**Brushless AC servo motor, 1.5 kW**

**Who it is for**
- We supply drives and motors to builders of packaging and handling machines.
- They need a fast axis motor that bolts to standard gearheads and runs from our existing drive.
- Volume: 10,000 a year.

**Performance**
- 3.05 N m continuous at stall, 7.91 N m peak.
- 5000 rpm and 1.5 kW at the shaft, from a 460 V three-phase drive.
- Rotor inertia no more than 0.0001 kg m², for short cycles.

**Shaft loads, at the middle of the shaft end**
- Radial: 680 N at 1000 rpm, 390 N at 5000 rpm.
- Axial: 180 N either way.
- Bearing rating life of 12,000 hours with 390 N and 180 N together at 5000 rpm.

**Must fit**
- Flange to IEC 60072 FF100: four 7 mm holes on a 100 mm circle, 80 j6 pilot.
- Shaft end 16 j6, ending 40 mm from the mounting face, with a 5 x 5 x 25 key and an M5 centre thread.
- M23 power and 17-way M23 feedback connectors.
- Incremental feedback: 2000 lines, index and commutation signals, 5 V.
- A normally closed over-temperature circuit for the drive.

**Size and mass, connectors facing forward**
- Frame within 100 mm square; connectors may stand out on one side, to 145 mm overall.
- Length no more than 215 mm, shaft included.
- No more than 4.2 kg.

**Environment**
- Air up to 40 °C, no fan.
- IP50 as delivered. Builders with wet machines must be able to add a standard shaft seal from outside.

**Installation and service**
- Each cable outlet can be aimed by hand through at least 180 degrees.
- A failed encoder can be exchanged without disturbing the shaft or its bearings.

## Design

**What the loads ask**

Depths count back from the mounting face. The bearing centres will lie at 15.4 and 110.5 mm, 95.1 mm apart, and the radial load acts 20 mm in front of the face.

- Front bearing: 680 × 130.5/95.1 = 933 N. Rear: 680 × 35.4/95.1 = 253 N. At 390 N they carry 535 and 145 N.
- 1500 W at 5000 rpm (524 rad/s) is 2.86 N m, so the 3.05 N m at stall sets the continuous torque. The heat is greatest at 5000 rpm, where the core's losses come on top.

**Decisions**

1. **Rotor 36 mm across, 50.8 mm of magnet.** Torque goes with diameter² × length, inertia with diameter⁴ × length.
   - Hubs and magnets, taken as solid steel, weigh 0.41 kg: ½ × 0.41 × 0.018² = 0.000066 kg m². The rest of the shaft, the rings, the band and the bearings add about 0.000018.
   - A 45 mm rotor of equal torque has 1.56 times the first figure, 0.000103, and breaks the limit.
   - A 30 mm rotor needs 73 mm of magnet and takes the motor to 215.2 mm, just over the limit.
   - At 3.05 N m the chosen surface carries 169 N over 5745 mm², or 29 kPa; at peak, 76 kPa.

2. **Eight poles, twelve teeth, one coil per tooth.** A distributed winding has ends that cross and lengthen the motor. Here the coil ends stand only 8.9 mm off the core.
   - Each coil has 72 turns of 0.6 mm wire. Neighbouring coils leave a 2.3 mm channel for the winding needle, so the core can be a one-piece ring instead of segments that need joining.
   - At 5000 rpm the field alternates at 333 Hz, hence 0.35 mm sheet, M270-35A, 145 to a stack.
   - I estimate 3.06 N m at 4.5 A amplitude and 8.0 N m at 14 A, still to be tested.

3. **Two magnet rows, 7.5 degrees apart.** Eight poles and twelve slots cog 24 times a turn, every 15 degrees; half of that cancels the main ripple. One sintered hub, turned over for the second row, gives the whole offset. A glass band holds the sixteen NdFeB arcs and runs 0.55 mm clear of the stator. An aluminium ring at each end takes the balancing cuts.

4. **Heat leaves through the housing.** The wire carries 3.18 A rms in 0.283 mm², or 11 A/mm². With 5 ohms between lines that is 1.5 × 4.5² × 2.5 = 76 W before the copper warms. Epoxy fills the winding, and the core is shrunk into the aluminium.
   - The least interference is 0.091 mm. Aluminium outgrows the core by 80 × 11e-6 mm per kelvin, so the grip lasts about 100 K above room temperature.
   - A 3 mm pin clocks the core.
   - I expect the winding to pass 130 °C at the full continuous rating. That is about the limit of PET slot liners, and the cut-outs open only at 150 °C. The liners are therefore aramid paper of class H, good to 180 °C, 30 K above the cut-outs.

5. **Extruded housing between two die-cast shields.** A cast can needs draft: 1 degree over 99.6 mm takes 1.7 mm from a wall of 4.3. An extrusion has none. Its corners are relieved at 7 mm radius round the mounting bolts. Four M4 screws hold each shield; at peak torque the front four share 7.91/0.0473 = 167 N.

6. **A 6303 in front, a 6202 behind.** An outward pull adds the 86 N spring to 180 N, so the front bearing sees P = 0.56 × 535 + 1.9 × 266 = 805 N. With C = 13.6 kN its life is 16,000 hours. A 6203, at 9.6 kN, reaches about 5,700.
   - The front bearing locates the shaft. Its outer ring is bonded and held by a bevelled circlip.
   - The rear one slides against a wave spring, because the housing outgrows the shaft by 95 × 11e-6 × 60 = 0.06 mm over a 60 K rise.
   - An inward push is held by the press fit of the front inner ring: 23 MPa × 587 mm² × 0.12 = 1.6 kN.

7. **Shaft in C45.** The weakest loaded section is the 16.5 mm grinding relief behind the front bearing: 253 N × 90.1 mm / 441 mm³ = 52 MPa. It reverses every turn: even a notch factor of 3, for the relief's corner and the press fit, gives 156 MPa, under the 220 MPa or so that ground C45 endures.

8. **Seal room, but no seal.** The 47 mm bore runs 9.4 mm from the pilot's face to the circlip and takes a 17 x 47 x 7 seal. Neither bearing has a rubbing seal, whose heat would pass along the shaft to the encoder.

9. **Encoder behind the rear bearing, under its own cover.** Between the bearings it could only be reached by drawing the rotor. Here a flat on the shaft clocks its disc, and slots in its flexure trim the commutation by 4 degrees either way.

10. **Plugs on the stator, not loose leads.** Two sockets on the connection board reach through a window in the rear shield. Plugs small enough for the connector necks let the inserts arrive ready-wired.

**Making 10,000 a year**

- Shields and cover: die-cast A380. The front bearing seat is turned in one clamping with the pilot, the rear one with its shield's spigot; the machined faces carry 0.5 mm of stock. The cover is used as cast.
- Housing: 6063-T6, sawn, and bored in steps of 79, 80 and 81 mm from the rear in one holding.
- Laminations: progressive die, 1.45 million a year.
- End caps and slot wedges: moulded PPS-GF40. Slot liners: die-cut and creased from aramid paper.
- Connection board: FR4, to get tracks on both sides, which aren't in the model yet.
- Shaft: turned, milled and ground. Rotor hubs: pressed and sintered, then ground in the bore. Balancing rings: turned and reamed.
- Bought: bearings, magnets, encoder, connectors, thermal cut-outs, keys, plugs, O-rings and screws.

**Leads**

- Three phase leads run from the stator plug to pins A, B and C. Earth runs from a lug with its own screw to pin D, which makes first.
- Three cut-outs in series, one on each phase, feed pins 13 and 14. Eleven encoder wires share that connector.
- Phase, thermal and encoder leads loop round the encoder, and the earth lead makes a U-turn; this gives the swivels slack.

**Assembly**

1. Bond the stack, fit caps and liners, wind, slide in the wedges, then fit cut-outs, board and sockets.
2. Heat the housing to 200 °C, drop the stator over the pin, and pot it.
3. Build and band the rotor; press on the rear bearing and the front shield with its bearing.
4. Screw on the rear shield, then guide the rotor in between centres, because the magnets pull sideways.
5. Screw down the connector feet while the hoods are off; slide on the hoods, screw down the earth lug and plug in the stator.
6. Fit the encoder, trim it against the back EMF, and close the cover.

To exchange an encoder, remove four cover screws, the plug, one nut and two flexure screws, then trim again.

**Check against the brief**

| Target | Verdict |
|---|---|
| 3.05 and 7.91 N m | Both to be tested; the estimates of 3.06 and 8.0 leave almost no reserve. If they fall short, the core and magnets must lengthen |
| 5000 rpm, 1.5 kW, 460 V | To be tested, as the core's losses at 333 Hz add more heat than the slightly lower current saves; about 330 V between lines is expected at 5000 rpm, cold |
| Inertia 0.0001 kg m² | Met, about 0.00008 |
| Shaft loads | Met: 156 MPa with the notch, against 220; 1.6 kN of grip against 180 N inward |
| 12,000 h bearing life | Met by rating, 16,000 h; grease life to be tested |
| FF100 flange | Met, with the pilot at 79.993 to 80.012. A lower limit of 79.991 would miss j6 by 0.002 mm; keeping to j6 leaves 0.019 mm of tolerance instead of 0.021 and may cost more gauging |
| Shaft end, key, thread | Met, 15.997 to 16.008 |
| Connectors, feedback, thermal circuit | Met: M23 power and 17-way M23; 2000 lines, index and commutation at 5 V; three normally closed cut-outs |
| 100 mm square, 145 high, 215 long | Met: 89.4, 131.6 and 192.8 mm |
| 4.2 kg | Met, 3.7 kg |
| 40 °C air without a fan | To be tested at the continuous rating, along with the heat of the connection board and the sockets. At 130 °C the copper gives 1.43 × 76 = 109 W, while 0.06 m² of skin at 110 °C sheds about 70 W; the flange must carry the rest, so the mounting plate it needs has to be worked out and agreed with the buyer |
| IP50 | To be tested |
| Shaft seal can be added | Met for room and fit; the shaft is not hardened under the lip, so wear there is to be tested |
| 180 degrees of aim | Met: 180 outward is free for both; with the other outlet facing forward, a bare barrel meets it at 24 inward and 222 outward |
| Encoder exchange | Met |

**Trade-offs I accept**

- The connector block stands in line with the upper two mounting bolts, so these are tightened from the side.

**What is still open**

- The connection board's FR4 and the sockets' PA6 are good to about 130 °C, but the cut-outs open at 150 °C and don't protect them. They lie in the same resin as the winding: measure how hot they run. The winding is expected to pass their limit, so grades good beyond 150 °C must replace them before release. The model has no better grades yet.
- How the aramid paper creases and fits the slot has to be tried.
- The tightest shrink fit could stress the housing to 0.205/80 × 69 GPa = 177 MPa on average if the core were rigid. The core gives a little, but the thin corners carry more than the average, and 6063-T6 can yield from about 170 MPa. The core's upper limit must come down, or the corners, 2.9 mm thick, must grow; then they need a trial, to show that the housing keeps its grip.
- The buyer has yet to confirm that the existing drive gives 4.5 A and 14 A amplitude and suits these pins.
- The encoder's temperature limit isn't known yet; get it from the maker and set it against the heat under the cover.

design.py (build123d, millimetres) builds the pieces and their assembly, and ends with product, the parts list, where each made piece names the folder of its shop programs. Its other words: bodies: what moves as one, the first standing still; joins: how the copies of a body hold; joints: a tree, each at 0 in the pose drawn; holds_by: the pair that keeps a setting, or hand, or load; flexible: thin and springy; cables: drawn only; order: each copy with the way it comes from, and how far; show: about six seconds of the product at work; stands: false if it is held, hung or bolted down; mounted: what a wall, door or bench holds; in_place: wound, tied or threaded where it sits; carries: the load of its use; yearly: how many are made in a year; spec: the ratings, loads, sizes and flows of such a product; drives: what moves each axis; tools: tool points with their payload; tolerances: datums, sizes and fits that matter, by piece. Part 1 of 3:

FILE: design.py
"""Brushless AC servo motor, 100 mm frame: 3.05 N m, 5000 rpm, 1.5 kW, 460 V, with an incremental encoder and two M23 connectors.

Round pieces have the shaft's axis as z, pointing to the rear, and y toward the connectors. Depths count back from the mounting face.
Connector pieces stand on z = 0 with the mouth toward -y.
"""

from functools import cache
from math import atan, cos, degrees, radians, sin, sqrt, tan

from build123d import *


STOCK = 0.5  # on the castings' machined faces
LEAD_IN = 0.5
CORD, GLAND_DEPTH, GLAND_WIDTH = 1.5, 1.15, 2.0  # O-rings and their grooves

# Flange: IEC 60072 FF100, pilot 80 j6
FLANGE, FLANGE_T, FLANGE_R = 89.4, 9.9, 6.5
BOLT_CIRCLE, BOLT_HOLE = 100, 7
PILOT_D, PILOT_BORE, PILOT_H = 80, 72.6, 2.7
PILOT_BAND = (-0.007, 0.012)  # j6
AXIS_H = FLANGE / 2
TIE_NEAR, TIE_FAR, REAR_TIE_FAR, TIE_HOLE = 23.5, 41, 40.6, 4.5  # the M4 body screws
NOTCH_R, NOTCH_DEPTH = 3.8, 6.2
HUB_D, HUB_STEP_D, HUB_STEP_H, HUB_ROOT_D = 53.4, 56.4, 1.5, 60
WEB_W, POCKET_DEPTH = 20, 17
MARK_D, MARK_CIRCLE, MARK_ANGLE = 5.3, 65, 9.5  # ejector marks
FRONT_WALL, FRONT_LIP_D = 3, 40
FLANGE_CORES = [[(42.4, 2, 0.9), (42, 27.6, 1), (29.8, 27.6, 0.9), (35.8, 20.4, 20), (39.5, 11.5, 20)], [(27.6, 30, 0.9), (27.6, 36.4, 1), (18.8, 36.4, 0.9), (23.7, 33.5, 20)],
                [(14, 42.6, 0.9), (2, 42.6, 0.9), (18.5, 36.6, 0.9)]]
FRONT_SCREWS = [(TIE_NEAR, TIE_FAR), (-TIE_FAR, TIE_NEAR), (-TIE_NEAR, -TIE_FAR), (TIE_FAR, -TIE_NEAR)]
REAR_SCREWS = [(REAR_TIE_FAR, TIE_NEAR), (-REAR_TIE_FAR, TIE_NEAR), (-TIE_NEAR, -REAR_TIE_FAR), (TIE_NEAR, -REAR_TIE_FAR)]

# Bearings: bore, outside, width
FRONT_BEARING, FRONT_BEARING_AT, INNER_RING_D, SEAL_D = (17, 47, 14), 8.4, 25, 37
FRONT_SHOULDER = FRONT_BEARING_AT + FRONT_BEARING[2]
REAR_BEARING, REAR_BEARING_AT = (15, 35, 11), 105
SEAT_PLAY = 0.02  # the front ring is bonded in its seat, the rear one slides in an O-ring that keeps it from creeping
CLIP_T, CLIP_D, CLIP_TURN = 1.75, 48.8, 280  # for a 47 bore
CLIP_BEVEL, CLIP_BEVEL_FROM, CLIP_GROOVE_D, CLIP_RELIEF = 15, 23.2, 49.9, 0.15  # the clip wedges into its groove and takes up 0.15 either way
WAVE_D, WAVE_BORE, WAVE_GAP, WAVE_RECESS_D = 36, 29, 16, 36.4  # the split spring opens into a recess behind the seat
WAVE_H, WAVE_FREE, WAVE_T, WAVE_PRESS = 1.5, 2.8, 0.5, 0.15  # it presses with 86 N, enough to slide the ring in its O-ring

# Housing
BODY, BODY_L, RELIEF, RELIEF_R = 88.6, 99.6, 28.3, 7
FLUTE_FROM, FLUTE_APEX, FLUTE_TO, FLUTE_DEPTH = 9.7, 15.3, 18.7, 3
FRONT_SPIGOT_D, CORE_D, REAR_SPIGOT_D, SPIGOT_L = 79, 80, 81, 5  # the bore steps up toward the rear
SPIGOT_PLAY, TIE_THREAD, TIE_DRILL = 0.04, 14, 17
STATOR_PIN, STATOR_PIN_L, STATOR_PIN_AT, STATOR_PIN_IN, STATOR_PIN_GRIP = 3, 5, 80, 1.1, 0.02  # clocks the stator, under the rating label
LABEL, LABEL_AT, RATING_LABEL, LABEL_T = (35, 19), 78.5, (60, 40), 0.2

# Rear end shield
REAR_AT = FLANGE_T + BODY_L
REAR_L, EAR_T, PAD_H = 34.5, 3.5, 45.3
CAVITY_D, SPIGOT_BORE, REAR_WALL, REAR_HUB_D, REAR_HUB_H, REAR_BORE = 76, 75, 3.5, 42, 10.5, 16
REAR_HUB_FRONT, REAR_SEAT_FLOOR = REAR_BEARING_AT - LEAD_IN - REAR_AT, REAR_BEARING_AT + REAR_BEARING[2] + WAVE_H - REAR_AT
REAR_GLAND_AT = REAR_BEARING_AT + (REAR_BEARING[2] - GLAND_WIDTH) / 2 - REAR_AT
BOSS_H, EARTH_H, EARTH_AT, EARTH_TURN = 19.5, 13, (22.5, 9.5), 270
WINDOW, WINDOW_R, WINDOW_AT, WINDOW_DRAFT = (33.4, 9), 1.5, (1.5, -27.3), 5  # for the stator's two sockets
NECK_HOLE = 20
KEEL_CORE, EAR_CORE, BLOCK_CORE = (39, -22), (33.6, 26.4), (31.4, 29)  # cored holes that thin the corners
BLOCK_POCKET = [(12.5, 39.8, 1), (20.4, 36.4, 20), (27.7, 31, 0.9), (27.7, 42.8, 1), (12.5, 42.8, 1)]
BASE_TAP, FLEXURE_TAP, EARTH_TAP, COVER_TAP = (5.8, 6.6), (7, 8.5), (8.5, 10.5), (7.5, 9)  # depths of thread and hole

# Cover
COVER_AT = REAR_AT + REAR_L
COVER_T, DOME_D, DOME_RIM, DOME_H = 2, 60, 5.8, 8.8
COVER_D, COVER_PILOT_D, COVER_PILOT_L, COVER_HOLE = 81.4, 75.7, 4, 3.5
COVER_GLAND_D = COVER_PILOT_D + 2 * GLAND_WIDTH  # the O-ring lies round the pilot and is squeezed lengthwise, so that it doesn't hold the cover
PRY_NOTCH, PRY_AT = (2.5, 6, 1), (40.6, 12.5)  # for a blade, one on each side
COVER_EARS = [(34.5, 41.5, 4), (34.5, 17.5), (41.6, 17.5, 3), (41.6, -25, 3.5)]
COVER_SCREWS = [(30, 35), (-30, 35), (-37.2, -21), (37.2, -21)]

# Shaft: end 16 j6 x 40 with a DIN 6885 key 5 x 5 and an M5 centre thread
END_D, END_L, END_SHOULDER = 16, 40, 4
KEY, KEY_L, KEY_SEAT, KEY_CUTTER, KEY_TURN = 5, 25, 3, 32, 246
END_THREAD, END_DRILL, END_SINK = 12.5, 16, 6.4
COLLAR_D, RING_SEAT_D, ROTOR_SEAT_D, NECK_D, STEP_D, STUB_D, TAIL_THREAD = 24, 22, 20, 19.5, 12, 6, 5
STUB_FLAT, STUB_FLAT_L = 2.55, 8  # in line with the keys; it clocks the encoder's disc to the magnets
FRONT_GRIP, REAR_GRIP, ROTOR_GRIP, KEY_GRIP, SLIP = 0.012, 0.01, 0.045, 0.03, 0.02  # seats m5, k5 and u6, key seats P9
END_BAND, FRONT_SEAT_BAND = (-0.003, 0.008), (-0.005, 0.003)  # j6 and m5, about the sizes as drawn
UNDERCUT_W, UNDERCUT_DEPTH = 2, 0.25  # grinding reliefs
ROTOR_KEY, ROTOR_KEY_L, ROTOR_KEY_SEAT, KEY_END_PLAY = 4, 45, 2.5, 0.2

# Rotor: eight poles in two rows, skewed by half a cogging period
POLES, ROWS, ROW_L, SKEW = 8, 2, 25.4, 7.5
ROTOR_D, MAGNET_T, MAGNET_ARC, GLUE = 36, 3, 38, 0.05
RIB_W, RIB_H, HUB_EDGE, BAND_T, BAND_LAP, RING_T = 1.5, 1, 0.3, 0.25, 3, 4
RING_BOSS_D, RING_BOSS_H = 29, 0.3  # each balancing ring bears on its hub and clears the magnets
HUB_BORE = ROTOR_SEAT_D + ROTOR_GRIP + 0.035  # keyed and bonded, so that the sintered hub is not stretched

# Stator: twelve teeth, one needle-wound coil of 72 turns on each
TEETH, SHEET, SHEETS, STACK_AT = 12, 0.35, 145, 37
STACK_L = SHEET * SHEETS
STACK_END = STACK_AT + STACK_L
PITCH = 360 / TEETH
BORE_D, TOOTH_W, TIP_R, TIP_CORNER, SLOT_R, SLOT_MOUTH, SLOT_CORNER = 37.6, 6, 20.8, 0.6, 35.8, 2.3, 0.8
SHRINK, PEG_D, PEG_R = 0.15, 2, 37.8
CORE_BAND = (-0.04, 0.055)  # in its H6 bore the shrink fit lasts to 120 C at the least
CORE_NOTCH_W, CORE_NOTCH_DEPTH = STATOR_PIN + 0.1, STATOR_PIN_IN + 0.1
LINER_T, LINER_PLAY, LINER_OVER, LINER_LIP = 0.25, 0.05, 2.5, 1.4
LINED = LINER_PLAY + LINER_T
WEDGE_L, WEDGE_T, WEDGE_PLAY = STACK_L + 10, 1, 0.05
CAP_D, CAP_T, CAP_WALL, SADDLE_H, CAP_H = 77.5, 1.5, 1.6, 3.4, 9.5
# Each coil side has 40 mm2, room for 84 turns; between neighbours 2.3 stay free for a needle 1.8 wide
COIL_FROM, COIL_TO, COIL_GAP, COIL_ENDS, WIRE = 21.2, 34.6, 1.2, (2.5, 5.5), 0.68
GUARD_AT, GUARD_T = COIL_FROM - 0.1, 1.7  # the posts that keep the coils off the tooth tips
BOARD_D, BOARD_BORE, BOARD_T, BOARD_LIFT = 79, 41, 1.6, 12.5
BOARD_AT = STACK_END + BOARD_LIFT
START_R, FINISH_R, FIRST_COIL = 22.7, 36.6, 300  # where the coils' ends pass the board
POST_R, POST_TURNS, POST_PEG = 37.3, (45, 165, 315), 1.6
SWITCH, SWITCH_R, SWITCH_TURNS = (6, 9, 3.6), 28, (330, 90, 210)  # on one coil each of W, U and V
CHAIN_ENDS = (280, 218)  # where their leads leave the ring for the socket
POTTING_FROM, POTTING_TO = 26.5, 103.5
POWER_WIRE, SIGNAL_WIRE, SLEEVED_WIRE = 2, 0.9, 1.4

# The stator's sockets and their plugs, which pass through a connector's neck
WAY_PITCH, SOCKET_W, SOCKET_H, SOCKET_DEPTH, SOCKET_WALL = 5, 6.4, 13.2, 8.5, 0.9
STATOR_PLUG_L, PLUG_PLAY, PLUG_KEY, BARB, BARB_AT = 16, 0.1, 1.2, 0.4, 4.5
SOCKET_PIN_D, SOCKET_SPIGOT_D = 1.1, 2.6
PHASES = "UWV"  # on the phase socket's ways; the sequence U, V, W turns the shaft clockwise, seen from its end (IEC 60034-8)
PHASE_SOCKET_AT, THERMAL_SOCKET_AT = (9, WINDOW_AT[1]), (-8, WINDOW_AT[1])
LOOP_BEND, LOOP_LEAVE = 3.2, 65  # the leads' bend radius, in diameters, and the angle from upright at which they leave the plugs
PHASE_LOOP, THERMAL_LOOP, ENCODER_LOOP = (33, 335, 375), (35, 225, 180), (32, 185, 20)  # radius and two angles; the last: radius, angle and depth in the rear end shield

# Encoder
FLEXURE_T, FLEXURE_W, FLEXURE_LEG, FLEXURE_LEG_R, FLEXURE_R, FLEXURE_TURN = 0.2, 9, 8, 17.3, 23, 135
FLEXURE_RING, FLEXURE_PAD, FLEXURE_SLOT = (20, 32), 4, 3
ENCODER_AT = REAR_AT + BOSS_H - FLEXURE_LEG
ENCODER_D, ENCODER_H, ENCODER_HUB_D, ENCODER_FOOT, ENCODER_TURN = 31.7, 21.5, 10, 1.5, 90
SOCKET_AT, PLUG = (-19, 1, 12), (5, 10, 13)
STUB_AT = ENCODER_AT + ENCODER_FOOT
NUT_AT = ENCODER_AT + ENCODER_H + 0.5
STUB_END = NUT_AT - 3
WASHER_T, NUT_H = 1, 4.7
TAIL_END = NUT_AT + WASHER_T + NUT_H + 0.8
LUG_T, LOCK_WASHER_T = 0.8, 0.5

# Connectors: M23 x 1, right-angle, rotatable
SWIVEL_X, SWIVEL_AT = 19.8, 127
BASE, BASE_T, BASE_H, BASE_SCREW, BASE_LEAN, DRIVER_WAY, SWIVEL_D = 27, 5, 13.5, 11, 6, 6, 25
SWIVEL_BORE, SWIVEL_PLAY, BASE_FLOOR, SWIVEL_GLAND_AT, WIRE_WAY = 22, 0.1, 2.5, 9.5, 16
STEM_D, BEAD_D, BEAD_H = 18.2, 19.4, 1.6  # the elbow's stem is rolled over under the base
SLEEVE_SEAT_D, SLEEVE_T, SLEEVE_W, SLEEVE_WAVES, SLEEVE_PRESS = 20, 0.25, 5, 16, 0.1  # it slips at 2.5 N m
BARREL_H, HOOD_D, HOOD_FRONT, HOOD_BACK, MOUTH = 27, 26.4, 21.5, 14.5, 40
RIDGE_W, RIDGE_FRONT, RIDGE_BACK, HOOD_CORNER = 9, 40.2, 41.6, 17.8
HOOD_RIBS, HOOD_RIB_R, HOOD_RIB_H, HOOD_RIB_RUN = (0.15, 0.45, 0.75), 0.7, 0.3, (0.03, 0.68)  # places up the shoulder, and from front to back, as shares
DIMPLE_D, DIMPLE_AT, DIMPLE_DEPTH = 2.4, -16, 0.4
HOOD_SCREW_AT, HOOD_SCREW_SEAT = 11, RIDGE_BACK - 2
HOOD_THREAD, HOOD_THREAD_END, TONGUE, TONGUE_AT = 2.5, 28.4, (6, 4.6, 1.8), (0, -13, 16.1)
BARREL_THREAD, BARREL_NOSE, BARREL_BORE, INSERT_D = 23, 21.2, 19.6, 17
INSERT_BACK, INSERT_FACE, PIN_TIP = 9, 29.5, 37.5
PIN_RECESS, EARTH_LEAD = 6.5, 1.5  # the power contacts end deep in their cavities, 7.4 from the shell; earth makes first
POWER_PIN_BODY, EARTH_SPRING, EARTH_SPRING_AT, EARTH_SPRING_PRESS = 3.2, (0.2, 2, 7), 22.5, 0.15
POWER_PINS = {"A": (6, 180), "B": (6, 120), "C": (6, 60), "D": (6, 0)}  # radius and angle, facing the mouth
PHASE_LEADS = {"U": ("A", "brown"), "V": ("B", "black"), "W": ("C", "blue")}  # each phase's pin and wire
POWER_SPARES = [(0, 0), (3.6, 270), (7.1, 270), (6.7, 240), (6.7, 300)]
SIGNAL_WAYS = {**{n: (6.1, 270 + (6 - n) * 360 / 11) for n in range(1, 12)}, **{n: (3, 90 - (n - 12) * 72) for n in range(12, 17)}, 17: (0, 0)}
NECK_START, CABLE_TIE = -6, (2.5, 1)  # where the leads run straight, and the width and thickness of their tie
ENCODER_PINS, THERMAL_PINS = (1, 2, 3, 4, 5, 6, 9, 10, 15, 16, 17), (13, 14)

FOOT = (Align.CENTER, Align.CENTER, Align.MIN)
HEAD = (Align.CENTER, Align.CENTER, Align.MAX)
MOTOR = Plane((0, 0, AXIS_H), x_dir=(-1, 0, 0), z_dir=(0, 1, 0)).location
MOUTHWARD = Plane((0, 0, BARREL_H), x_dir=(1, 0, 0), z_dir=(0, -1, 0))
BARREL_AXIS = Axis(MOUTHWARD.origin, MOUTHWARD.z_dir)


def polar(r, angle):
    return r * cos(radians(angle)), r * sin(radians(angle))


def figure(corners, plane=Plane.XY):
    """A closed sketch through corners (u, v) or (u, v, radius)."""
    with BuildSketch() as sketch:
        Polygon(*[c[:2] for c in corners], align=None)
        for u, v, radius in (c for c in corners if len(c) == 3):
            fillet(sketch.vertices().sort_by_distance((u, v, 0))[0], radius)
    face = sketch.face()
    return plane * (face if face.normal_at().Z > 0 else -face)


def section(corners):
    """Half a section (r, z), to revolve about z."""
    return figure(corners, Plane.XZ)


def barrel_section(corners):
    """Half a section (r, reach toward the mouth), to revolve about a connector's barrel."""
    return figure(corners, Plane(MOUTHWARD.origin, x_dir=(1, 0, 0), z_dir=(0, 0, -1)))


def both_sides(half):
    return [*half, *[(-c[0], *c[1:]) for c in reversed(half)]]


def both_halves(half):
    return [*half, *[(c[0], -c[1], *c[2:]) for c in reversed(half)]]


def spigot(d, root, way):
    """The turned outline (r, z) of a spigot with its O-ring groove, from its root to its lead-in."""
    r, floor, land = (d - SPIGOT_PLAY) / 2, d / 2 - GLAND_DEPTH, (SPIGOT_L - GLAND_WIDTH) / 2
    steps = [(r, 0), (r, land), (floor, land), (floor, land + GLAND_WIDTH), (r, land + GLAND_WIDTH), (r, SPIGOT_L - LEAD_IN), (r - LEAD_IN, SPIGOT_L)]
    return [(radius, root + way * z) for radius, z in steps]


def clip_bevel(r):
    """The depth of the circlip's bevelled face at a radius."""
    return FRONT_BEARING_AT - CLIP_T + (r - CLIP_BEVEL_FROM) * tan(radians(CLIP_BEVEL))


def drilled(d, depth, thread=0, thread_depth=0):
    """A blind hole's half section, going down from z = 0 to the drill's point; a thread stands at its major diameter."""
    mouth = [(thread / 2, 0), (thread / 2, -thread_depth), (d / 2, -thread_depth)] if thread else [(d / 2, 0)]
    return section([(0, 0), *mouth, (d / 2, -depth), (0, -depth - d / 2 / tan(radians(70)))])


@cache
def tapped(thread, thread_depth, depth):
    core = {3: 2.5, 4: 3.3, 5: 4.2}[thread]
    with BuildPart() as hole:
        revolve(drilled(core, depth, thread, thread_depth), Axis.Z)
    return hole.part


# ---------------------------------------------------------------- castings and housing


@cache
def front_casting():
    back, floor = FLANGE_T + STOCK, POCKET_DEPTH + FRONT_WALL
    top, seat, hub_end = -PILOT_H - STOCK, FRONT_BEARING[1] / 2, FRONT_SHOULDER + FRONT_WALL
    with BuildPart() as casting:
        with BuildSketch(Plane.XY.offset(back)):
            RectangleRounded(FLANGE, FLANGE, FLANGE_R)
        extrude(amount=-back - STOCK, taper=1.6)
        Cylinder(PILOT_D / 2 - 2, 3 * back, mode=Mode.SUBTRACT)
        # screw notches: round toward the corner, running out at 45 degrees on the other side
        run = NOTCH_R * (1 + sqrt(2))
        notch = figure([(TIE_NEAR + NOTCH_R, TIE_FAR - run, NOTCH_R), (TIE_NEAR + NOTCH_R, AXIS_H + 0.2, 2.5), (TIE_NEAR + 9, AXIS_H + 0.2), (TIE_NEAR + 9, AXIS_H + 3),
                        (TIE_NEAR + NOTCH_R - run - (AXIS_H + 3 - TIE_FAR), AXIS_H + 3)], Plane.XY.offset(NOTCH_DEPTH))
        extrude([notch.rotate(Axis.Z, turn) for turn in range(0, 360, 90)], amount=-NOTCH_DEPTH - STOCK, taper=-4, mode=Mode.SUBTRACT)
        # pilot ring, channel, bearing hub and spigot
        revolve(section([(seat - 0.3, top), (HUB_D / 2, top), (HUB_D / 2 + 0.3, 3, 1), (HUB_ROOT_D / 2 - 0.3, 7, 3), (HUB_ROOT_D / 2 + 0.3, POCKET_DEPTH, 1),
                         (PILOT_BORE / 2 - 1.2, POCKET_DEPTH, 1), (PILOT_BORE / 2 - 0.15, 0), (PILOT_BORE / 2, top), (PILOT_D / 2 + 0.3, top), (PILOT_D / 2 + STOCK, -STOCK),
                         (FRONT_SPIGOT_D / 2 + 0.7, back), (FRONT_SPIGOT_D / 2 + 0.3, FLANGE_T + SPIGOT_L), (FRONT_SPIGOT_D / 2 - 1, FLANGE_T + SPIGOT_L),
                         (FRONT_SPIGOT_D / 2 - 1.4, floor, 1.5), (seat + 4, floor, 1), (seat + 3.6, hub_end, 1.5), (FRONT_LIP_D / 2, hub_end),
                         (FRONT_LIP_D / 2 + 0.3, FRONT_SHOULDER - STOCK), (seat - 1.15, FRONT_SHOULDER - STOCK, 0.8)]), Axis.Z)
        # four diagonal webs, cored from behind
        with BuildPart(mode=Mode.PRIVATE) as web:
            revolve(section([(HUB_D / 2 - 1, -HUB_STEP_H), (HUB_STEP_D / 2 - 0.2, -HUB_STEP_H), (HUB_STEP_D / 2, 0), (PILOT_BORE / 2 + 1, 0),
                             (PILOT_BORE / 2 + 1, POCKET_DEPTH + 1), (HUB_D / 2 - 1, POCKET_DEPTH + 1)]), Axis.Z)
            extrude(figure(both_sides([(WEB_W / 2, -PILOT_H), (WEB_W / 2 + 1.2, floor)]), Plane.YZ), amount=AXIS_H, mode=Mode.INTERSECT)
        with PolarLocations(0, 4, 45):
            add(web.part)
        with BuildSketch(Plane.XY.offset(floor)):
            with PolarLocations(31.7, 4, 45):
                RectangleRounded(6.6, 14, 2)
        extrude(amount=-POCKET_DEPTH, taper=2.5, mode=Mode.SUBTRACT)
        # the flange is cored where the housing covers it, and for its bolts
        with BuildSketch(Plane.XY.offset(back)):
            with PolarLocations(0, 4):
                add([figure(corners) for corners in FLANGE_CORES])
        extrude(amount=-FLANGE_T + FRONT_WALL, taper=4, mode=Mode.SUBTRACT)
        with Locations((0, 0, -STOCK)), PolarLocations(BOLT_CIRCLE / 2, 4, 45):
            Cone(BOLT_HOLE / 2 - 0.2, BOLT_HOLE / 2 - 0.8, back + STOCK, align=FOOT, mode=Mode.SUBTRACT)
        with BuildSketch():
            for side in (-1, 1):
                with PolarLocations(MARK_CIRCLE / 2, 4, 45 + side * MARK_ANGLE):
                    Circle(MARK_D / 2)
        extrude(amount=0.25, mode=Mode.SUBTRACT)
    return casting.part


def make_front_shield():
    seat, swing, groove, relief = (FRONT_BEARING[1] + SEAT_PLAY) / 2, FLANGE, CLIP_GROOVE_D / 2, FRONT_BEARING_AT + CLIP_RELIEF
    with BuildPart() as shield:
        add(front_casting())
        # mounting face, pilot, seal recess (17 x 47 x 7), bevelled circlip groove and bearing seat
        revolve(section([(0, -5), (swing, -5), (swing, 0), (PILOT_D / 2, 0, 0.4), (PILOT_D / 2, -PILOT_H + LEAD_IN), (PILOT_D / 2 - LEAD_IN, -PILOT_H), (seat + LEAD_IN, -PILOT_H),
                         (seat, -PILOT_H + LEAD_IN), (seat, clip_bevel(seat)), (groove, clip_bevel(groove)), (groove, relief), (seat, relief),
                         (seat, FRONT_SHOULDER), (0, FRONT_SHOULDER)]), Axis.Z, mode=Mode.SUBTRACT)
        revolve(section([(swing, FLANGE_T), *spigot(FRONT_SPIGOT_D, FLANGE_T, 1), (swing, FLANGE_T + SPIGOT_L + 3)]), Axis.Z, mode=Mode.SUBTRACT)
        with PolarLocations(BOLT_CIRCLE / 2, 4, 45):
            Hole(BOLT_HOLE / 2)
        with Locations(*FRONT_SCREWS):
            Hole(TIE_HOLE / 2)
    return shield.part


def body_outline(inset=0.0):
    half, relief = BODY / 2 - inset, RELIEF - inset
    return both_sides(both_halves([(relief, half, 1.5), (relief, relief, RELIEF_R), (half, relief, 1.5), (half, FLUTE_TO, 1), (half - FLUTE_DEPTH, FLUTE_APEX, 1), (half, FLUTE_FROM, 2)]))


def make_housing():
    shoulder, counterbore = STACK_AT - FLANGE_T, BODY_L - SPIGOT_L - 1
    with BuildPart() as housing:
        extrude(figure(body_outline()), amount=BODY_L)
        revolve(section([(0, 0), (FRONT_SPIGOT_D / 2 + LEAD_IN, 0), (FRONT_SPIGOT_D / 2, LEAD_IN), (FRONT_SPIGOT_D / 2, shoulder), (CORE_D / 2, shoulder), (CORE_D / 2, counterbore),
                         (REAR_SPIGOT_D / 2, counterbore), (REAR_SPIGOT_D / 2, BODY_L - LEAD_IN), (REAR_SPIGOT_D / 2 + LEAD_IN, BODY_L), (0, BODY_L)]), Axis.Z, mode=Mode.SUBTRACT)
        with Locations(*[Location((x, y, 0), (180, 0, 0)) for x, y in FRONT_SCREWS], *[(x, y, BODY_L) for x, y in REAR_SCREWS]):
            add(tapped(4, TIE_THREAD, TIE_DRILL), mode=Mode.SUBTRACT)
        with BuildSketch(Plane.XZ):
            with Locations((0, STATOR_PIN_AT - FLANGE_T)):
                Circle((STATOR_PIN - STATOR_PIN_GRIP) / 2)
        extrude(amount=BODY, mode=Mode.SUBTRACT)
    return housing.part


# Half the rear shield's outline at its front and at its back: connector block, screw trough, shoulder, two fading flutes, keel
REAR_FRONT = [(36.5, 46, 1.5), (36.5, 19.4, 4.4), (44.3, 19.4, 2), (44.3, 16.8), (43.4, 13.5), (44.3, 10),
              (44.3, -10), (43.4, -13.5), (44.3, -16.8), (44.3, -27.4, 1.5), (33.5, -27.4, 4), (19.3, -39.2, 1.5), (19.3, -43, 1.5)]
REAR_BACK = [(35.3, 45.5, 1.5), (35.3, 18.4, 4.4), (42.9, 18.4, 2.5), (42.9, 14.5), (42.8, 13.5), (42.9, 12.5),
             (42.9, -12.5), (42.8, -13.5), (42.9, -14.5), (42.9, -25.4, 2.5), (33.3, -25.4, 4), (18, -38.5, 1.5), (18, -41.4, 1.5)]
SWIVELS = [Location((x, PAD_H, SWIVEL_AT - REAR_AT), (-90, 0, 0)) for x in (SWIVEL_X, -SWIVEL_X)]
FLEXURE_SCREWS = [polar(FLEXURE_R, FLEXURE_TURN + turn) for turn in (0, 180)]


@cache
def rear_cavity():
    """The encoder's room, round the bearing hub and the bosses."""
    with BuildPart() as room:
        revolve(section([(0, REAR_HUB_H), (REAR_HUB_D / 2 - 0.5, REAR_HUB_H, 1.5), (REAR_HUB_D / 2, REAR_WALL, 1.5), (CAVITY_D / 2 - 1.2, REAR_WALL, 1),
                         (CAVITY_D / 2 - 0.3, REAR_L + STOCK), (0, REAR_L + STOCK)]), Axis.Z)
        with Locations(*[(x, y, BOSS_H) for x, y in FLEXURE_SCREWS]):
            Cone(4.3, 3.5, BOSS_H, align=HEAD, mode=Mode.SUBTRACT)
        with BuildSketch(Plane.XY.offset(EARTH_H)):
            with Locations(EARTH_AT):
                Circle(4)
        extrude(amount=-EARTH_H, taper=-2.5, mode=Mode.SUBTRACT)
    return room.part


@cache
def rear_window():
    with BuildPart() as window:
        with BuildSketch(Plane.XY.offset(-STOCK)):
            with Locations(WINDOW_AT):
                RectangleRounded(*WINDOW, WINDOW_R)
        extrude(amount=REAR_WALL + STOCK, taper=WINDOW_DRAFT)
    return window.part


@cache
def neck_holes():
    with BuildPart() as holes:
        with Locations(*SWIVELS), Locations((0, 0, 2)):
            Cone(NECK_HOLE / 2 - 0.8, NECK_HOLE / 2, 26.5, align=HEAD)
            with GridLocations(2 * BASE_SCREW, 2 * BASE_SCREW, 2, 2):  # leads for the tap drill
                Cone(1.05, 1.35, 8, align=HEAD)
    return holes.part


@cache
def rear_casting():
    seat = REAR_BEARING[1] / 2
    with BuildPart() as casting:
        loft([figure(both_sides(REAR_FRONT), Plane.XY.offset(-STOCK)), figure(both_sides(REAR_BACK), Plane.XY.offset(REAR_L + STOCK))], ruled=True)
        loft([figure(body_outline(0.15), Plane.XY.offset(-STOCK)), figure(body_outline(0.35), Plane.XY.offset(EAR_T))], ruled=True)
        # spigot and the front of the bearing hub
        revolve(section([(SPIGOT_BORE / 2 - 2, 0), (SPIGOT_BORE / 2 - 2, -STOCK), (SPIGOT_BORE / 2 - 0.4, -STOCK, 0.8), (SPIGOT_BORE / 2, -SPIGOT_L),
                         (REAR_SPIGOT_D / 2 + 0.3, -SPIGOT_L), (REAR_SPIGOT_D / 2 + 0.6, 0)]), Axis.Z)
        revolve(section([(0, 0), (0, REAR_HUB_FRONT), (REAR_HUB_D / 2 - 0.3, REAR_HUB_FRONT), (REAR_HUB_D / 2, -STOCK, 0.8), (REAR_HUB_D / 2 + 1.2, -STOCK), (REAR_HUB_D / 2 + 1.2, 0)]), Axis.Z)
        add(rear_cavity(), mode=Mode.SUBTRACT)
        revolve(section([(0, REAR_HUB_FRONT), (seat - 0.3, REAR_HUB_FRONT), (seat - 0.9, REAR_SEAT_FLOOR - STOCK, 0.8), (REAR_BORE / 2 + 0.3, REAR_SEAT_FLOOR - STOCK),
                         (REAR_BORE / 2, REAR_HUB_H), (0, REAR_HUB_H)]), Axis.Z, mode=Mode.SUBTRACT)
        add(neck_holes(), mode=Mode.SUBTRACT)
        add(rear_window(), mode=Mode.SUBTRACT)
        with Locations(*[(x, y, -STOCK) for x, y in both_sides([KEEL_CORE])]):
            Cone(2.9, 2.1, 22, align=FOOT, mode=Mode.SUBTRACT)
        with Locations(*[(x, y, -STOCK) for x, y in both_sides([EAR_CORE])]):
            Cone(1.55, 1.15, 8.5, align=FOOT, mode=Mode.SUBTRACT)
        pocket = extrude(figure(BLOCK_POCKET, Plane.XY.offset(-STOCK)), amount=6.4, taper=4, mode=Mode.SUBTRACT)
        mirror(pocket, about=Plane.YZ, mode=Mode.SUBTRACT)
        with Locations(*[(x, y, REAR_L + STOCK) for x, y in both_sides([BLOCK_CORE])]):
            Cone(1.6, 2, 9, align=HEAD, mode=Mode.SUBTRACT)
        with Locations(*[(x, y, REAR_L + STOCK) for x, y in COVER_SCREWS]):  # leads for the tap drill
            Cone(1.05, 1.25, 7, align=HEAD, mode=Mode.SUBTRACT)
    return casting.part


def make_rear_shield():
    seat, swing = (REAR_BEARING[1] + SEAT_PLAY) / 2, FLANGE
    pilot_end, gland = REAR_L - COVER_PILOT_L - 0.5, REAR_L - GLAND_DEPTH
    with BuildPart() as shield:
        add(rear_casting())
        revolve(section([(swing, 0), *spigot(REAR_SPIGOT_D, 0, -1), (swing, -SPIGOT_L - 3)]), Axis.Z, mode=Mode.SUBTRACT)
        revolve(section([(0, REAR_HUB_FRONT), (seat + LEAD_IN, REAR_HUB_FRONT), (seat, REAR_HUB_FRONT + LEAD_IN), (seat, REAR_SEAT_FLOOR), (0, REAR_SEAT_FLOOR)]), Axis.Z, mode=Mode.SUBTRACT)
        with Locations((0, 0, REAR_GLAND_AT)):
            Cylinder(seat + GLAND_DEPTH, GLAND_WIDTH, align=FOOT, mode=Mode.SUBTRACT)
        with Locations((0, 0, REAR_SEAT_FLOOR)):
            Cylinder(WAVE_RECESS_D / 2, GLAND_WIDTH, align=HEAD, mode=Mode.SUBTRACT)
        # back face, the seat of the cover's pilot and the recess for its O-ring
        revolve(section([(0, pilot_end), (CAVITY_D / 2, pilot_end), (CAVITY_D / 2, gland), (COVER_GLAND_D / 2, gland), (COVER_GLAND_D / 2, REAR_L - 0.3), (COVER_GLAND_D / 2 + 0.3, REAR_L),
                         (swing, REAR_L), (swing, REAR_L + 3), (0, REAR_L + 3)]), Axis.Z, mode=Mode.SUBTRACT)
        split(bisect_by=Plane.XZ.offset(-PAD_H))
        with Locations(*REAR_SCREWS):
            Cylinder(TIE_HOLE / 2, 2 * EAR_T + 1, mode=Mode.SUBTRACT)
        with Locations(*SWIVELS), GridLocations(2 * BASE_SCREW, 2 * BASE_SCREW, 2, 2):
            add(tapped(3, *BASE_TAP), mode=Mode.SUBTRACT)
        with Locations(*[(x, y, BOSS_H) for x, y in FLEXURE_SCREWS]):
            add(tapped(3, *FLEXURE_TAP), mode=Mode.SUBTRACT)
        with Locations((*EARTH_AT, EARTH_H)):
            add(tapped(4, *EARTH_TAP), mode=Mode.SUBTRACT)
        with Locations(*[(x, y, REAR_L) for x, y in COVER_SCREWS]):
            add(tapped(3, *COVER_TAP), mode=Mode.SUBTRACT)
    return shield.part


def pry_notches():
    with BuildPart() as notches:
        with BuildSketch():
            with Locations(*both_sides([PRY_AT])):
                Rectangle(*PRY_NOTCH[:2])
        extrude(amount=PRY_NOTCH[2], taper=10)
    return notches.part


def make_cover():
    """Used as cast: its pilot has play in the shield, and its flat rim presses the O-ring."""
    rim, pilot = DOME_D / 2, COVER_PILOT_D / 2
    with BuildPart() as cover:
        with BuildSketch() as plate:
            Circle(COVER_D / 2)
            add(figure(both_sides(COVER_EARS)))
            fillet(plate.vertices().filter_by_position(Axis.Y, -26, -24).filter_by_position(Axis.X, -35, 35), 4)
        extrude(amount=COVER_T, taper=2)
        revolve(section([(0, 0), (0, -COVER_PILOT_L), (pilot - 0.2 - LEAD_IN, -COVER_PILOT_L), (pilot - 0.2, LEAD_IN - COVER_PILOT_L), (pilot, 0)]), Axis.Z)
        for wall, mode in ((0, Mode.ADD), (COVER_T, Mode.SUBTRACT)):
            with BuildSketch(Plane.XZ) as dome:
                with BuildLine():
                    skirt = [(pilot - 2.3, -COVER_PILOT_L), (pilot - 2.6, 0)] if wall else []
                    Polyline((0, DOME_H - wall), (0, -COVER_PILOT_L if wall else 0), *skirt, (rim - wall + 0.6, 0), (rim - wall, DOME_RIM - wall))
                    TangentArc((0, DOME_H - wall), (rim - wall, DOME_RIM - wall), tangent=(1, 0))
                make_face()
                fillet(dome.vertices().sort_by_distance((rim - wall, DOME_RIM - wall, 0))[0], 3.5 - wall)
                if wall:
                    fillet(dome.vertices().sort_by_distance((*skirt[1], 0))[0], 1)
            revolve(axis=Axis.Z, mode=mode)
        fillet([e for e in cover.edges().filter_by(GeomType.CIRCLE).filter_by_position(Axis.Z, COVER_T - 0.01, COVER_T + 0.01) if abs(e.radius - rim) < 1], 1)
        with Locations(*COVER_SCREWS):
            Cone(COVER_HOLE / 2, COVER_HOLE / 2 + 0.15, COVER_T, align=FOOT, mode=Mode.SUBTRACT)
        add(pry_notches(), mode=Mode.SUBTRACT)
    return cover.part


def label(size):
    with BuildPart() as film:
        with BuildSketch():
            RectangleRounded(*size, 3)
        extrude(amount=LABEL_T)
    return film.part


def make_warning_label():
    return label(LABEL)


def make_rating_label():  # on the underside
    return label(RATING_LABEL)


# ---------------------------------------------------------------- rotor


def shaft_outline(grinding=0.0):
    """The shaft's turned outline (r, z), tip to tail; grinding is the stock on the end and the seats."""
    end, front, rotor = END_D / 2 + grinding, (FRONT_BEARING[0] + FRONT_GRIP) / 2 + grinding, (ROTOR_SEAT_D + ROTOR_GRIP) / 2 + grinding
    rear, stub, land = (REAR_BEARING[0] + REAR_GRIP) / 2 + grinding, (STUB_D - SLIP) / 2 + grinding, FRONT_BEARING[0] / 2 - SLIP + grinding
    ring, ring_end = (RING_SEAT_D + ROTOR_GRIP) / 2 + grinding, STACK_AT - RING_BOSS_H
    collar_end, seat_end, rear_end = STACK_AT - RING_T, STACK_AT + ROWS * ROW_L + RING_T + LEAD_IN, REAR_BEARING_AT + REAR_BEARING[2]
    return [(END_D / 2 - 0.8, -END_L), (end, -END_L + 0.8 + grinding), (end, -END_SHOULDER - 0.5), (land, -END_SHOULDER), (land, FRONT_BEARING_AT - 1), (front, FRONT_BEARING_AT - 0.5),
            (front, FRONT_SHOULDER), (COLLAR_D / 2 - 0.3, FRONT_SHOULDER), (COLLAR_D / 2, FRONT_SHOULDER + 0.3), (COLLAR_D / 2, collar_end),
            (ring, collar_end), (ring, ring_end - 0.3), (ring - 0.3, ring_end), (rotor, ring_end), (rotor, seat_end), (NECK_D / 2, seat_end + 1), (NECK_D / 2, REAR_BEARING_AT),
            (rear, REAR_BEARING_AT), (rear, rear_end), (rear - LEAD_IN, rear_end + LEAD_IN), (STEP_D / 2, rear_end + LEAD_IN), (STEP_D / 2, STUB_AT),
            (stub, STUB_AT), (stub, STUB_END), (TAIL_THREAD / 2, STUB_END + LEAD_IN), (TAIL_THREAD / 2, TAIL_END - LEAD_IN), (TAIL_THREAD / 2 - LEAD_IN, TAIL_END)]


# Reliefs beside the ground shoulders: seat diameter, near edge
UNDERCUTS = [(FRONT_BEARING[0], FRONT_SHOULDER - UNDERCUT_W), (ROTOR_SEAT_D, STACK_AT - RING_BOSS_H), (REAR_BEARING[0], REAR_BEARING_AT), (STUB_D, STUB_AT)]


def make_shaft():
    with BuildPart() as shaft:
        revolve(section([(0, -END_L), *shaft_outline(), (0, TAIL_END)]), Axis.Z)
        for d, z in UNDERCUTS:
            revolve(section([(d / 2 - UNDERCUT_DEPTH, z), (d, z), (d, z + UNDERCUT_W), (d / 2 - UNDERCUT_DEPTH, z + UNDERCUT_W)]), Axis.Z, mode=Mode.SUBTRACT)
        with Locations(Location((0, 0, -END_L), (180, 0, 0))):
            add(tapped(5, END_THREAD, END_DRILL), mode=Mode.SUBTRACT)
            Cone(0, END_SINK / 2, END_SINK / 2 / tan(radians(30)), align=HEAD, mode=Mode.SUBTRACT)
        # key seat, open at the tip, with the side cutter's run-out
        with BuildSketch(Plane.XZ):
            with Locations((END_D / 2 - KEY_SEAT + KEY_CUTTER / 2, -END_L)):
                SlotCenterToCenter(2 * KEY_L, KEY_CUTTER, rotation=90)
        extrude(amount=(KEY - KEY_GRIP) / 2, both=True, mode=Mode.SUBTRACT)
        with BuildSketch(Plane.YZ.offset(ROTOR_SEAT_D / 2 - ROTOR_KEY_SEAT)):
            with Locations((0, STACK_AT + ROW_L)):
                SlotOverall(ROTOR_KEY_L + KEY_END_PLAY, ROTOR_KEY - KEY_GRIP, rotation=90)
        extrude(amount=ROTOR_KEY, mode=Mode.SUBTRACT)
        with Locations((STUB_FLAT, 0, STUB_END - STUB_FLAT_L)):
            Box(STUB_D, STUB_D, STUB_FLAT_L + LEAD_IN, align=(Align.MIN, Align.CENTER, Align.MIN), mode=Mode.SUBTRACT)
    return shaft.part


def make_key():
    with BuildPart() as key:
        Box(KEY, KEY, KEY_L, align=(Align.MIN, Align.CENTER, Align.MIN))
        chamfer(key.edges().filter_by(Axis.Z), 0.25)
    return key.part


def make_rotor_key():
    with BuildPart() as key:
        with BuildSketch(Plane.YZ):
            SlotOverall(ROTOR_KEY_L, ROTOR_KEY, rotation=90)
        extrude(amount=ROTOR_KEY)
    return key.part


def hub_outline(bore=HUB_BORE):
    """The poles lie half the skew off the keyway, so that the second hub, turned over, gives the whole skew."""
    r = ROTOR_D / 2 - MAGNET_T - GLUE
    with BuildSketch() as outline:
        Circle(r)
        with PolarLocations(r, POLES, 180 / POLES + SKEW / 2):
            RectangleRounded(2 * RIB_H, RIB_W, 0.4)
        Circle(bore / 2, mode=Mode.SUBTRACT)
        with Locations((ROTOR_SEAT_D / 2, 0)):
            RectangleRounded(2 * (ROTOR_KEY - ROTOR_KEY_SEAT + 0.3), ROTOR_KEY + 0.1, 0.25, mode=Mode.SUBTRACT)
    return outline.sketch


def make_rotor_hub():
    with BuildPart() as hub:
        extrude(hub_outline(), amount=ROW_L / 2, both=True)
        with Locations(Pos(0, 0, ROW_L / 2), Location((0, 0, -ROW_L / 2), (180, 0, 0))):
            Cone(HUB_BORE / 2 - HUB_EDGE, HUB_BORE / 2 + HUB_EDGE, 2 * HUB_EDGE, align=HEAD, mode=Mode.SUBTRACT)
    return hub.part


def make_magnet():
    with BuildPart() as magnet:
        with BuildSketch(Plane.XZ.rotated((0, 0, -MAGNET_ARC / 2))):
            with Locations((ROTOR_D / 2 - MAGNET_T / 2, 0)):
                Rectangle(MAGNET_T, ROW_L)
        revolve(axis=Axis.Z, revolution_arc=MAGNET_ARC)
    return magnet.part


def balancing_ring(seat):
    bore, r, boss = seat / 2, ROTOR_D / 2, RING_BOSS_D / 2
    with BuildPart() as ring:
        revolve(section([(bore, LEAD_IN), (bore + LEAD_IN, 0), (boss - RING_BOSS_H, 0), (boss, RING_BOSS_H), (r, RING_BOSS_H), (r, RING_T - 0.3), (r - 0.3, RING_T),
                         (bore + LEAD_IN, RING_T), (bore, RING_T - LEAD_IN)]), Axis.Z)
    return ring.part


def make_front_balancing_ring():  # passes freely over the rotor seat, onto a step of its own
    return balancing_ring(RING_SEAT_D)


def make_balancing_ring():
    return balancing_ring(ROTOR_SEAT_D)


def tube(bore, outside, length):
    with BuildPart() as ring:
        Cylinder(outside / 2, length, align=FOOT)
        Hole(bore / 2)
    return ring.part


def make_rotor_band():
    return tube(ROTOR_D, ROTOR_D + 2 * BAND_T, ROWS * ROW_L + 2 * BAND_LAP)


# ---------------------------------------------------------------- bearings


def make_front_inner_ring():
    bore, _, width = FRONT_BEARING
    with BuildPart() as ring:
        revolve(section([(bore / 2, 0, 1), (INNER_RING_D / 2, 0), (INNER_RING_D / 2, width), (bore / 2, width, 1)]), Axis.Z)
    return ring.part


def make_front_outer_ring():
    _, outside, width = FRONT_BEARING
    with BuildPart() as ring:
        revolve(section([(SEAL_D / 2, 0), (outside / 2, 0, 1), (outside / 2, width, 1), (SEAL_D / 2, width)]), Axis.Z)
    return ring.part


def make_front_bearing_seals():  # with the balls and cage between them as one ring
    return tube(INNER_RING_D + 0.1, SEAL_D, FRONT_BEARING[2] - 0.8)


def make_rear_inner_ring():
    bore, outside, width = REAR_BEARING
    with BuildPart() as ring:
        add(tube(bore, 21.4, width))
        with Locations((0, 0, width / 2)):
            Torus((bore + outside) / 4, 3.03, mode=Mode.SUBTRACT)
    return ring.part


def make_rear_outer_ring():  # with the shields, balls and cage as one ring
    bore, outside, width = REAR_BEARING
    with BuildPart() as ring:
        add(tube(21.5, outside, width))
        with Locations((0, 0, width / 2)):
            Torus((bore + outside) / 4, 3)
    return ring.part


def make_circlip():
    r, gap, face = CLIP_D / 2, 15, FRONT_BEARING_AT - CLIP_T
    with BuildPart() as clip:
        with BuildSketch():
            Circle(r)
            with Locations((0.9, 0)):
                Circle(r - 3.5, mode=Mode.SUBTRACT)
            with Locations(polar(r - 3.2, gap + 5), polar(r - 3.2, -gap - 5)):
                Circle(2.8)
                Circle(1.25, mode=Mode.SUBTRACT)
            Polygon((0, 0), polar(2 * r, -gap + 1), polar(2 * r, gap - 1), align=None, mode=Mode.SUBTRACT)
        extrude(amount=CLIP_T)
        revolve(section([(CLIP_BEVEL_FROM, 0), (r + 1, 0), (r + 1, clip_bevel(r + 1) - face)]), Axis.Z, mode=Mode.SUBTRACT)
    return clip.part


def make_wave_spring():  # drawn just higher than it sits, not at its free height
    swing = (WAVE_H + 2 * WAVE_PRESS - WAVE_T) / 2
    turns = [WAVE_GAP / 2 + (360 - WAVE_GAP) * k / 36 for k in range(37)]
    rims = [Spline([(*polar(d / 2, a), swing * (1 + cos(radians(3 * a))) - WAVE_PRESS) for a in turns]) for d in (WAVE_BORE, WAVE_D)]
    with BuildPart() as spring:
        extrude(Face.make_surface_from_curves(*[rim.edge() for rim in rims]), amount=WAVE_T, dir=(0, 0, 1))
    return spring.part


# ---------------------------------------------------------------- stator


def flank(along, off=0.0):
    """A point on a tooth's flank, or off it into the slot, in the slot's own frame."""
    half, w = radians(PITCH / 2), TOOTH_W / 2 + off
    return along * cos(half) + w * sin(half), along * sin(half) - w * cos(half)


def slot_corner(off=0.0):
    half = radians(PITCH / 2)
    return flank((SLOT_R - off - (TOOTH_W / 2 + off) * sin(half)) / cos(half), off)


def tip_slope(back, off=0.0):
    """A point on the slope behind a tooth's tip, so far back from the flank, or off the slope into the slot."""
    corner = Vector(flank(TIP_R))
    way = (Vector(MOUTH_CORNER) - corner).normalized()
    point = corner + way * back + Vector(-way.Y, way.X) * off
    return point.X, point.Y


MOUTH_CORNER = (BORE_D / 2 + 1, SLOT_MOUTH / 2)
TIP_ANGLE = (Vector(flank(TIP_R)) - Vector(MOUTH_CORNER)).get_angle(Vector(polar(1, PITCH / 2)))
SLOT = both_halves([(BORE_D / 2 - 1, SLOT_MOUTH / 2), MOUTH_CORNER, (*flank(TIP_R), TIP_CORNER), (*slot_corner(), SLOT_CORNER)])
PEGS = [polar(PEG_R, turn) for turn in (0, 120, 240)]


def toothed(outside, bore):
    with BuildSketch() as ring:
        Circle(outside / 2)
        Circle(bore / 2, mode=Mode.SUBTRACT)
        with PolarLocations(0, TEETH, PITCH / 2):
            add(figure(SLOT), mode=Mode.SUBTRACT)
    return ring.sketch


def make_lamination():
    with BuildPart() as sheet:
        extrude(toothed(CORE_D + SHRINK, BORE_D), amount=SHEET)
        with Locations(*PEGS):
            Hole(PEG_D / 2)
        with Locations((0, -CORE_D / 2)):  # slides over the housing's pin
            Box(CORE_NOTCH_W, 2 * CORE_NOTCH_DEPTH, 2 * SHEET, mode=Mode.SUBTRACT)
    return sheet.part


@cache
def make_end_cap():
    with BuildPart() as cap:
        extrude(toothed(CAP_D, BORE_D + 0.6), amount=CAP_T)
        # a saddle under each coil and a post inside it
        saddle = figure(both_sides([(TOOTH_W / 2, CAP_T), (TOOTH_W / 2, SADDLE_H, 0.9)]), Plane.YZ.offset(GUARD_AT - GUARD_T / 2))
        extrude([saddle.rotate(Axis.Z, k * PITCH) for k in range(TEETH)], amount=COIL_TO + 0.5 - GUARD_AT + GUARD_T / 2)
        with BuildSketch(Plane.XY.offset(CAP_T)):
            with PolarLocations(GUARD_AT - GUARD_T / 2, TEETH):
                Rectangle(GUARD_T, TOOTH_W)
        extrude(amount=CAP_H - CAP_T - 2, taper=1)
        # outer wall, with a gap at each tooth for the wire's end
        with BuildSketch(Plane.XY.offset(CAP_T)):
            Circle(POST_R + CAP_WALL / 2)
            Circle(POST_R - CAP_WALL / 2, mode=Mode.SUBTRACT)
            with PolarLocations(POST_R, TEETH):
                Rectangle(4, 3, mode=Mode.SUBTRACT)
        extrude(amount=CAP_H - CAP_T, taper=1)
        with Locations(*[(*polar(POST_R, turn), CAP_T) for turn in POST_TURNS]):
            Cone(1.4, 1.25, BOARD_LIFT - CAP_T, align=FOOT)
            Cylinder(POST_PEG / 2, BOARD_LIFT - CAP_T + BOARD_T, align=FOOT)
        with Locations(*PEGS):
            Cone(PEG_D / 2 - 0.2, PEG_D / 2 - 0.12, 3, align=HEAD)
    return cap.part

def lining(off):
    """Half a slot's outline, so far off the steel: the lip's edge, the crease at the tooth's tip, and the one at the floor."""
    return [tip_slope(LINER_LIP, off), (*flank(TIP_R + off * tan(radians(TIP_ANGLE / 2)), off), TIP_CORNER - off), (*slot_corner(off), SLOT_CORNER - off)]


@cache
def make_slot_liner():
    """Lines the floor and the flanks, and is folded in over the tooth tips."""
    with BuildPart() as liner:
        extrude(figure(both_halves(lining(LINER_PLAY)) + both_halves(lining(LINED))[::-1]), amount=STACK_L / 2 + LINER_OVER, both=True)
    return liner.part


@cache
def make_slot_wedge():
    """Its head shuts the slot on the liner's lips, and its web parts the two phases where the needle ran. It lies along y."""
    web, end = WEDGE_T / 2, SLOT_R - LINED - 2 * WEDGE_PLAY
    root = (COIL_FROM - WEDGE_PLAY - web * sin(radians(PITCH / 2))) / cos(radians(PITCH / 2))
    with BuildPart() as wedge:
        head = [tip_slope(LINER_LIP, LINED), tip_slope(0.5, LINED), flank(COIL_FROM - WEDGE_PLAY, 2 * LINED)]
        extrude(figure(both_halves([*head, (root, web, 0.3), (end, web)]), Plane.XZ), amount=WEDGE_L / 2, both=True)
        chamfer(wedge.edges().filter_by(Axis.Z).group_by(Axis.X)[-1], 2)
    return wedge.part


@cache
def make_coil():  # 72 turns of 0.6 wire as one body, with their start and finish
    width, length = TOOTH_W + 2 * LINED, STACK_L + 2 * SADDLE_H
    tip, bend = STACK_L / 2 + BOARD_LIFT + BOARD_T + 0.6, length / 2 + 2.5
    with BuildPart() as coil:
        for r, end in zip((COIL_FROM, COIL_TO), COIL_ENDS):
            half = r * tan(radians(PITCH / 2)) - COIL_GAP
            with BuildSketch(Plane.YZ.offset(r)):
                RectangleRounded(2 * half, length + 2 * end, half - TOOTH_W / 2 + 0.9)
        loft(ruled=True)
        with BuildSketch(Plane.YZ):
            RectangleRounded(width, length, SADDLE_H - LINER_OVER)
        extrude(amount=CORE_D / 2, mode=Mode.SUBTRACT)
        with Locations((START_R, 0, bend)):
            Cylinder(WIRE / 2, tip - bend, align=FOOT)
        with BuildLine(Plane.XZ) as finish:
            FilletPolyline((COIL_TO - 1, bend), (FINISH_R, bend), (FINISH_R, tip), radius=1.5)
        with BuildSketch(Plane((COIL_TO - 1, 0, bend), z_dir=(1, 0, 0))):
            Circle(WIRE / 2)
        sweep(path=finish.line)
    return coil.part


def ways(count):
    """Where a socket's contacts lie along x, from right to left."""
    return [WAY_PITCH * ((count - 1) / 2 - k) for k in range(count)]


COIL_TURNS = [FIRST_COIL + k * PITCH for k in range(TEETH)]
PHASE_PADS, THERMAL_HOLES = ([(x + way, y) for way in ways(count)] for (x, y), count in ((PHASE_SOCKET_AT, 3), (THERMAL_SOCKET_AT, 2)))
COIL_HOLE, PHASE_HOLE, POST_HOLE, THERMAL_HOLE = 0.9, SOCKET_PIN_D + 0.3, POST_PEG + 0.3, SOCKET_SPIGOT_D + 0.2


@cache
def make_connection_board():
    with BuildPart() as board:
        with BuildSketch():
            Circle(BOARD_D / 2)
            Circle(BOARD_BORE / 2, mode=Mode.SUBTRACT)
            for d, places in ((COIL_HOLE, [polar(r, turn) for r in (START_R, FINISH_R) for turn in COIL_TURNS]), (PHASE_HOLE, PHASE_PADS),
                              (POST_HOLE, [polar(POST_R, turn) for turn in POST_TURNS]), (THERMAL_HOLE, THERMAL_HOLES)):
                with Locations(*places):
                    Circle(d / 2, mode=Mode.SUBTRACT)
        extrude(amount=BOARD_T)
    return board.part


@cache
def make_thermal_switch():
    with BuildPart() as switch:
        Box(*SWITCH, align=FOOT)
        fillet(switch.edges().filter_by(Axis.Y), 1)
    return switch.part


# The stator's pieces, from the front of the stack
CAP_PLACES = [Rot(180, 0, 0), Pos(0, 0, STACK_L)]
LINER_PLACES = [Location((0, 0, STACK_L / 2), (0, 0, turn + PITCH / 2)) for turn in COIL_TURNS]
WEDGE_PLACES = [place * Rot(90, 0, 0) for place in LINER_PLACES]
COIL_PLACES = [Location((0, 0, STACK_L / 2), (0, 0, turn)) for turn in COIL_TURNS]
COIL_SLOPE = (COIL_ENDS[1] - COIL_ENDS[0]) / (COIL_TO - COIL_FROM)
SWITCH_LIFT = SADDLE_H + COIL_ENDS[0] + COIL_SLOPE * (SWITCH_R - COIL_FROM) + GLUE
SWITCH_PLACES = [Rot(0, 0, turn) * Location((SWITCH_R, 0, STACK_L + SWITCH_LIFT), (0, -degrees(atan(COIL_SLOPE)), 0)) for turn in SWITCH_TURNS]
CHAIN_R, _, CHAIN_Z = (Rot(0, 0, -SWITCH_TURNS[0]) * SWITCH_PLACES[0] * Pos(0, 0, SWITCH[2] / 2)).position  # the circle through the cut-outs' middles
SOCKET_PLACES = [Pos(x, y, STACK_L + BOARD_LIFT + BOARD_T) for x, y in (PHASE_SOCKET_AT, THERMAL_SOCKET_AT)]


def plug_outline(count, play=0.0):
    """Two cut corners key it."""
    x, y = (count * WAY_PITCH - PLUG_PLAY) / 2 - PLUG_PLAY + play, SOCKET_W / 2 - SOCKET_WALL + play
    return both_sides([(x - PLUG_KEY, y), (x, y - PLUG_KEY), (x, -y)])


def socket_size(count):
    return count * WAY_PITCH + 2 * SOCKET_WALL - 3 * PLUG_PLAY, SOCKET_W, SOCKET_H


def socket(count):
    floor = SOCKET_H - SOCKET_DEPTH
    with BuildPart() as shroud:
        Box(*socket_size(count), align=FOOT)
        chamfer(shroud.edges().group_by(Axis.Z)[-1], 0.3)
        extrude(figure(plug_outline(count, PLUG_PLAY / 2), Plane.XY.offset(floor)), amount=SOCKET_DEPTH, mode=Mode.SUBTRACT)
        extrude(figure(plug_outline(count, 0.35), Plane.XY.offset(SOCKET_H)), amount=-LEAD_IN, taper=30, mode=Mode.SUBTRACT)
        with Locations((0, -SOCKET_W / 2, floor + BARB_AT + GLUE)):  # the window for the plug's barb
            Box(3.4, 3 * SOCKET_WALL, 2.4, align=HEAD, mode=Mode.SUBTRACT)
    return shroud.part


def make_phase_socket():
    with BuildPart() as shroud:
        add(socket(3))
        with Locations(*[(x, 0) for x in ways(3)]):
            Hole(SOCKET_PIN_D / 2)
    return shroud.part


def make_socket_pin():
    with BuildPart() as pin:
        with Locations((0, 0, -BOARD_T - 0.6)):
            Cylinder(SOCKET_PIN_D / 2, BOARD_T + SOCKET_H - 2, align=FOOT)
    return pin.part


def make_thermal_socket():
    """The cut-outs' sleeved leads rise into it through two spigots, so that their circuit has no copper on the board."""
    with BuildPart() as shroud:
        add(socket(2))
        with Locations(*[(x, 0) for x in ways(2)]):
            Cylinder(SOCKET_SPIGOT_D / 2, BOARD_T, align=HEAD)
            Cylinder(SLEEVED_WIRE / 2 + 0.2, SOCKET_H - SOCKET_DEPTH, mode=Mode.SUBTRACT)
    return shroud.part


def plug(count, wire):  # its crimped contacts are left out
    side = SOCKET_WALL - SOCKET_W / 2
    with BuildPart() as body:
        extrude(figure(plug_outline(count)), amount=STATOR_PLUG_L)
        extrude(figure([(side, BARB_AT - 2), (side, BARB_AT), (side - BARB, BARB_AT - BARB / 2)], Plane.YZ), amount=1.5, both=True)
        with Locations(*[(x, 0, STATOR_PLUG_L) for x in ways(count)]):
            CounterBoreHole(SOCKET_PIN_D / 2, wire / 2, 5)
    return body.part


def make_phase_plug():
    return plug(3, POWER_WIRE)


def make_thermal_plug():
    return plug(2, SOCKET_PIN_D + 0.3)
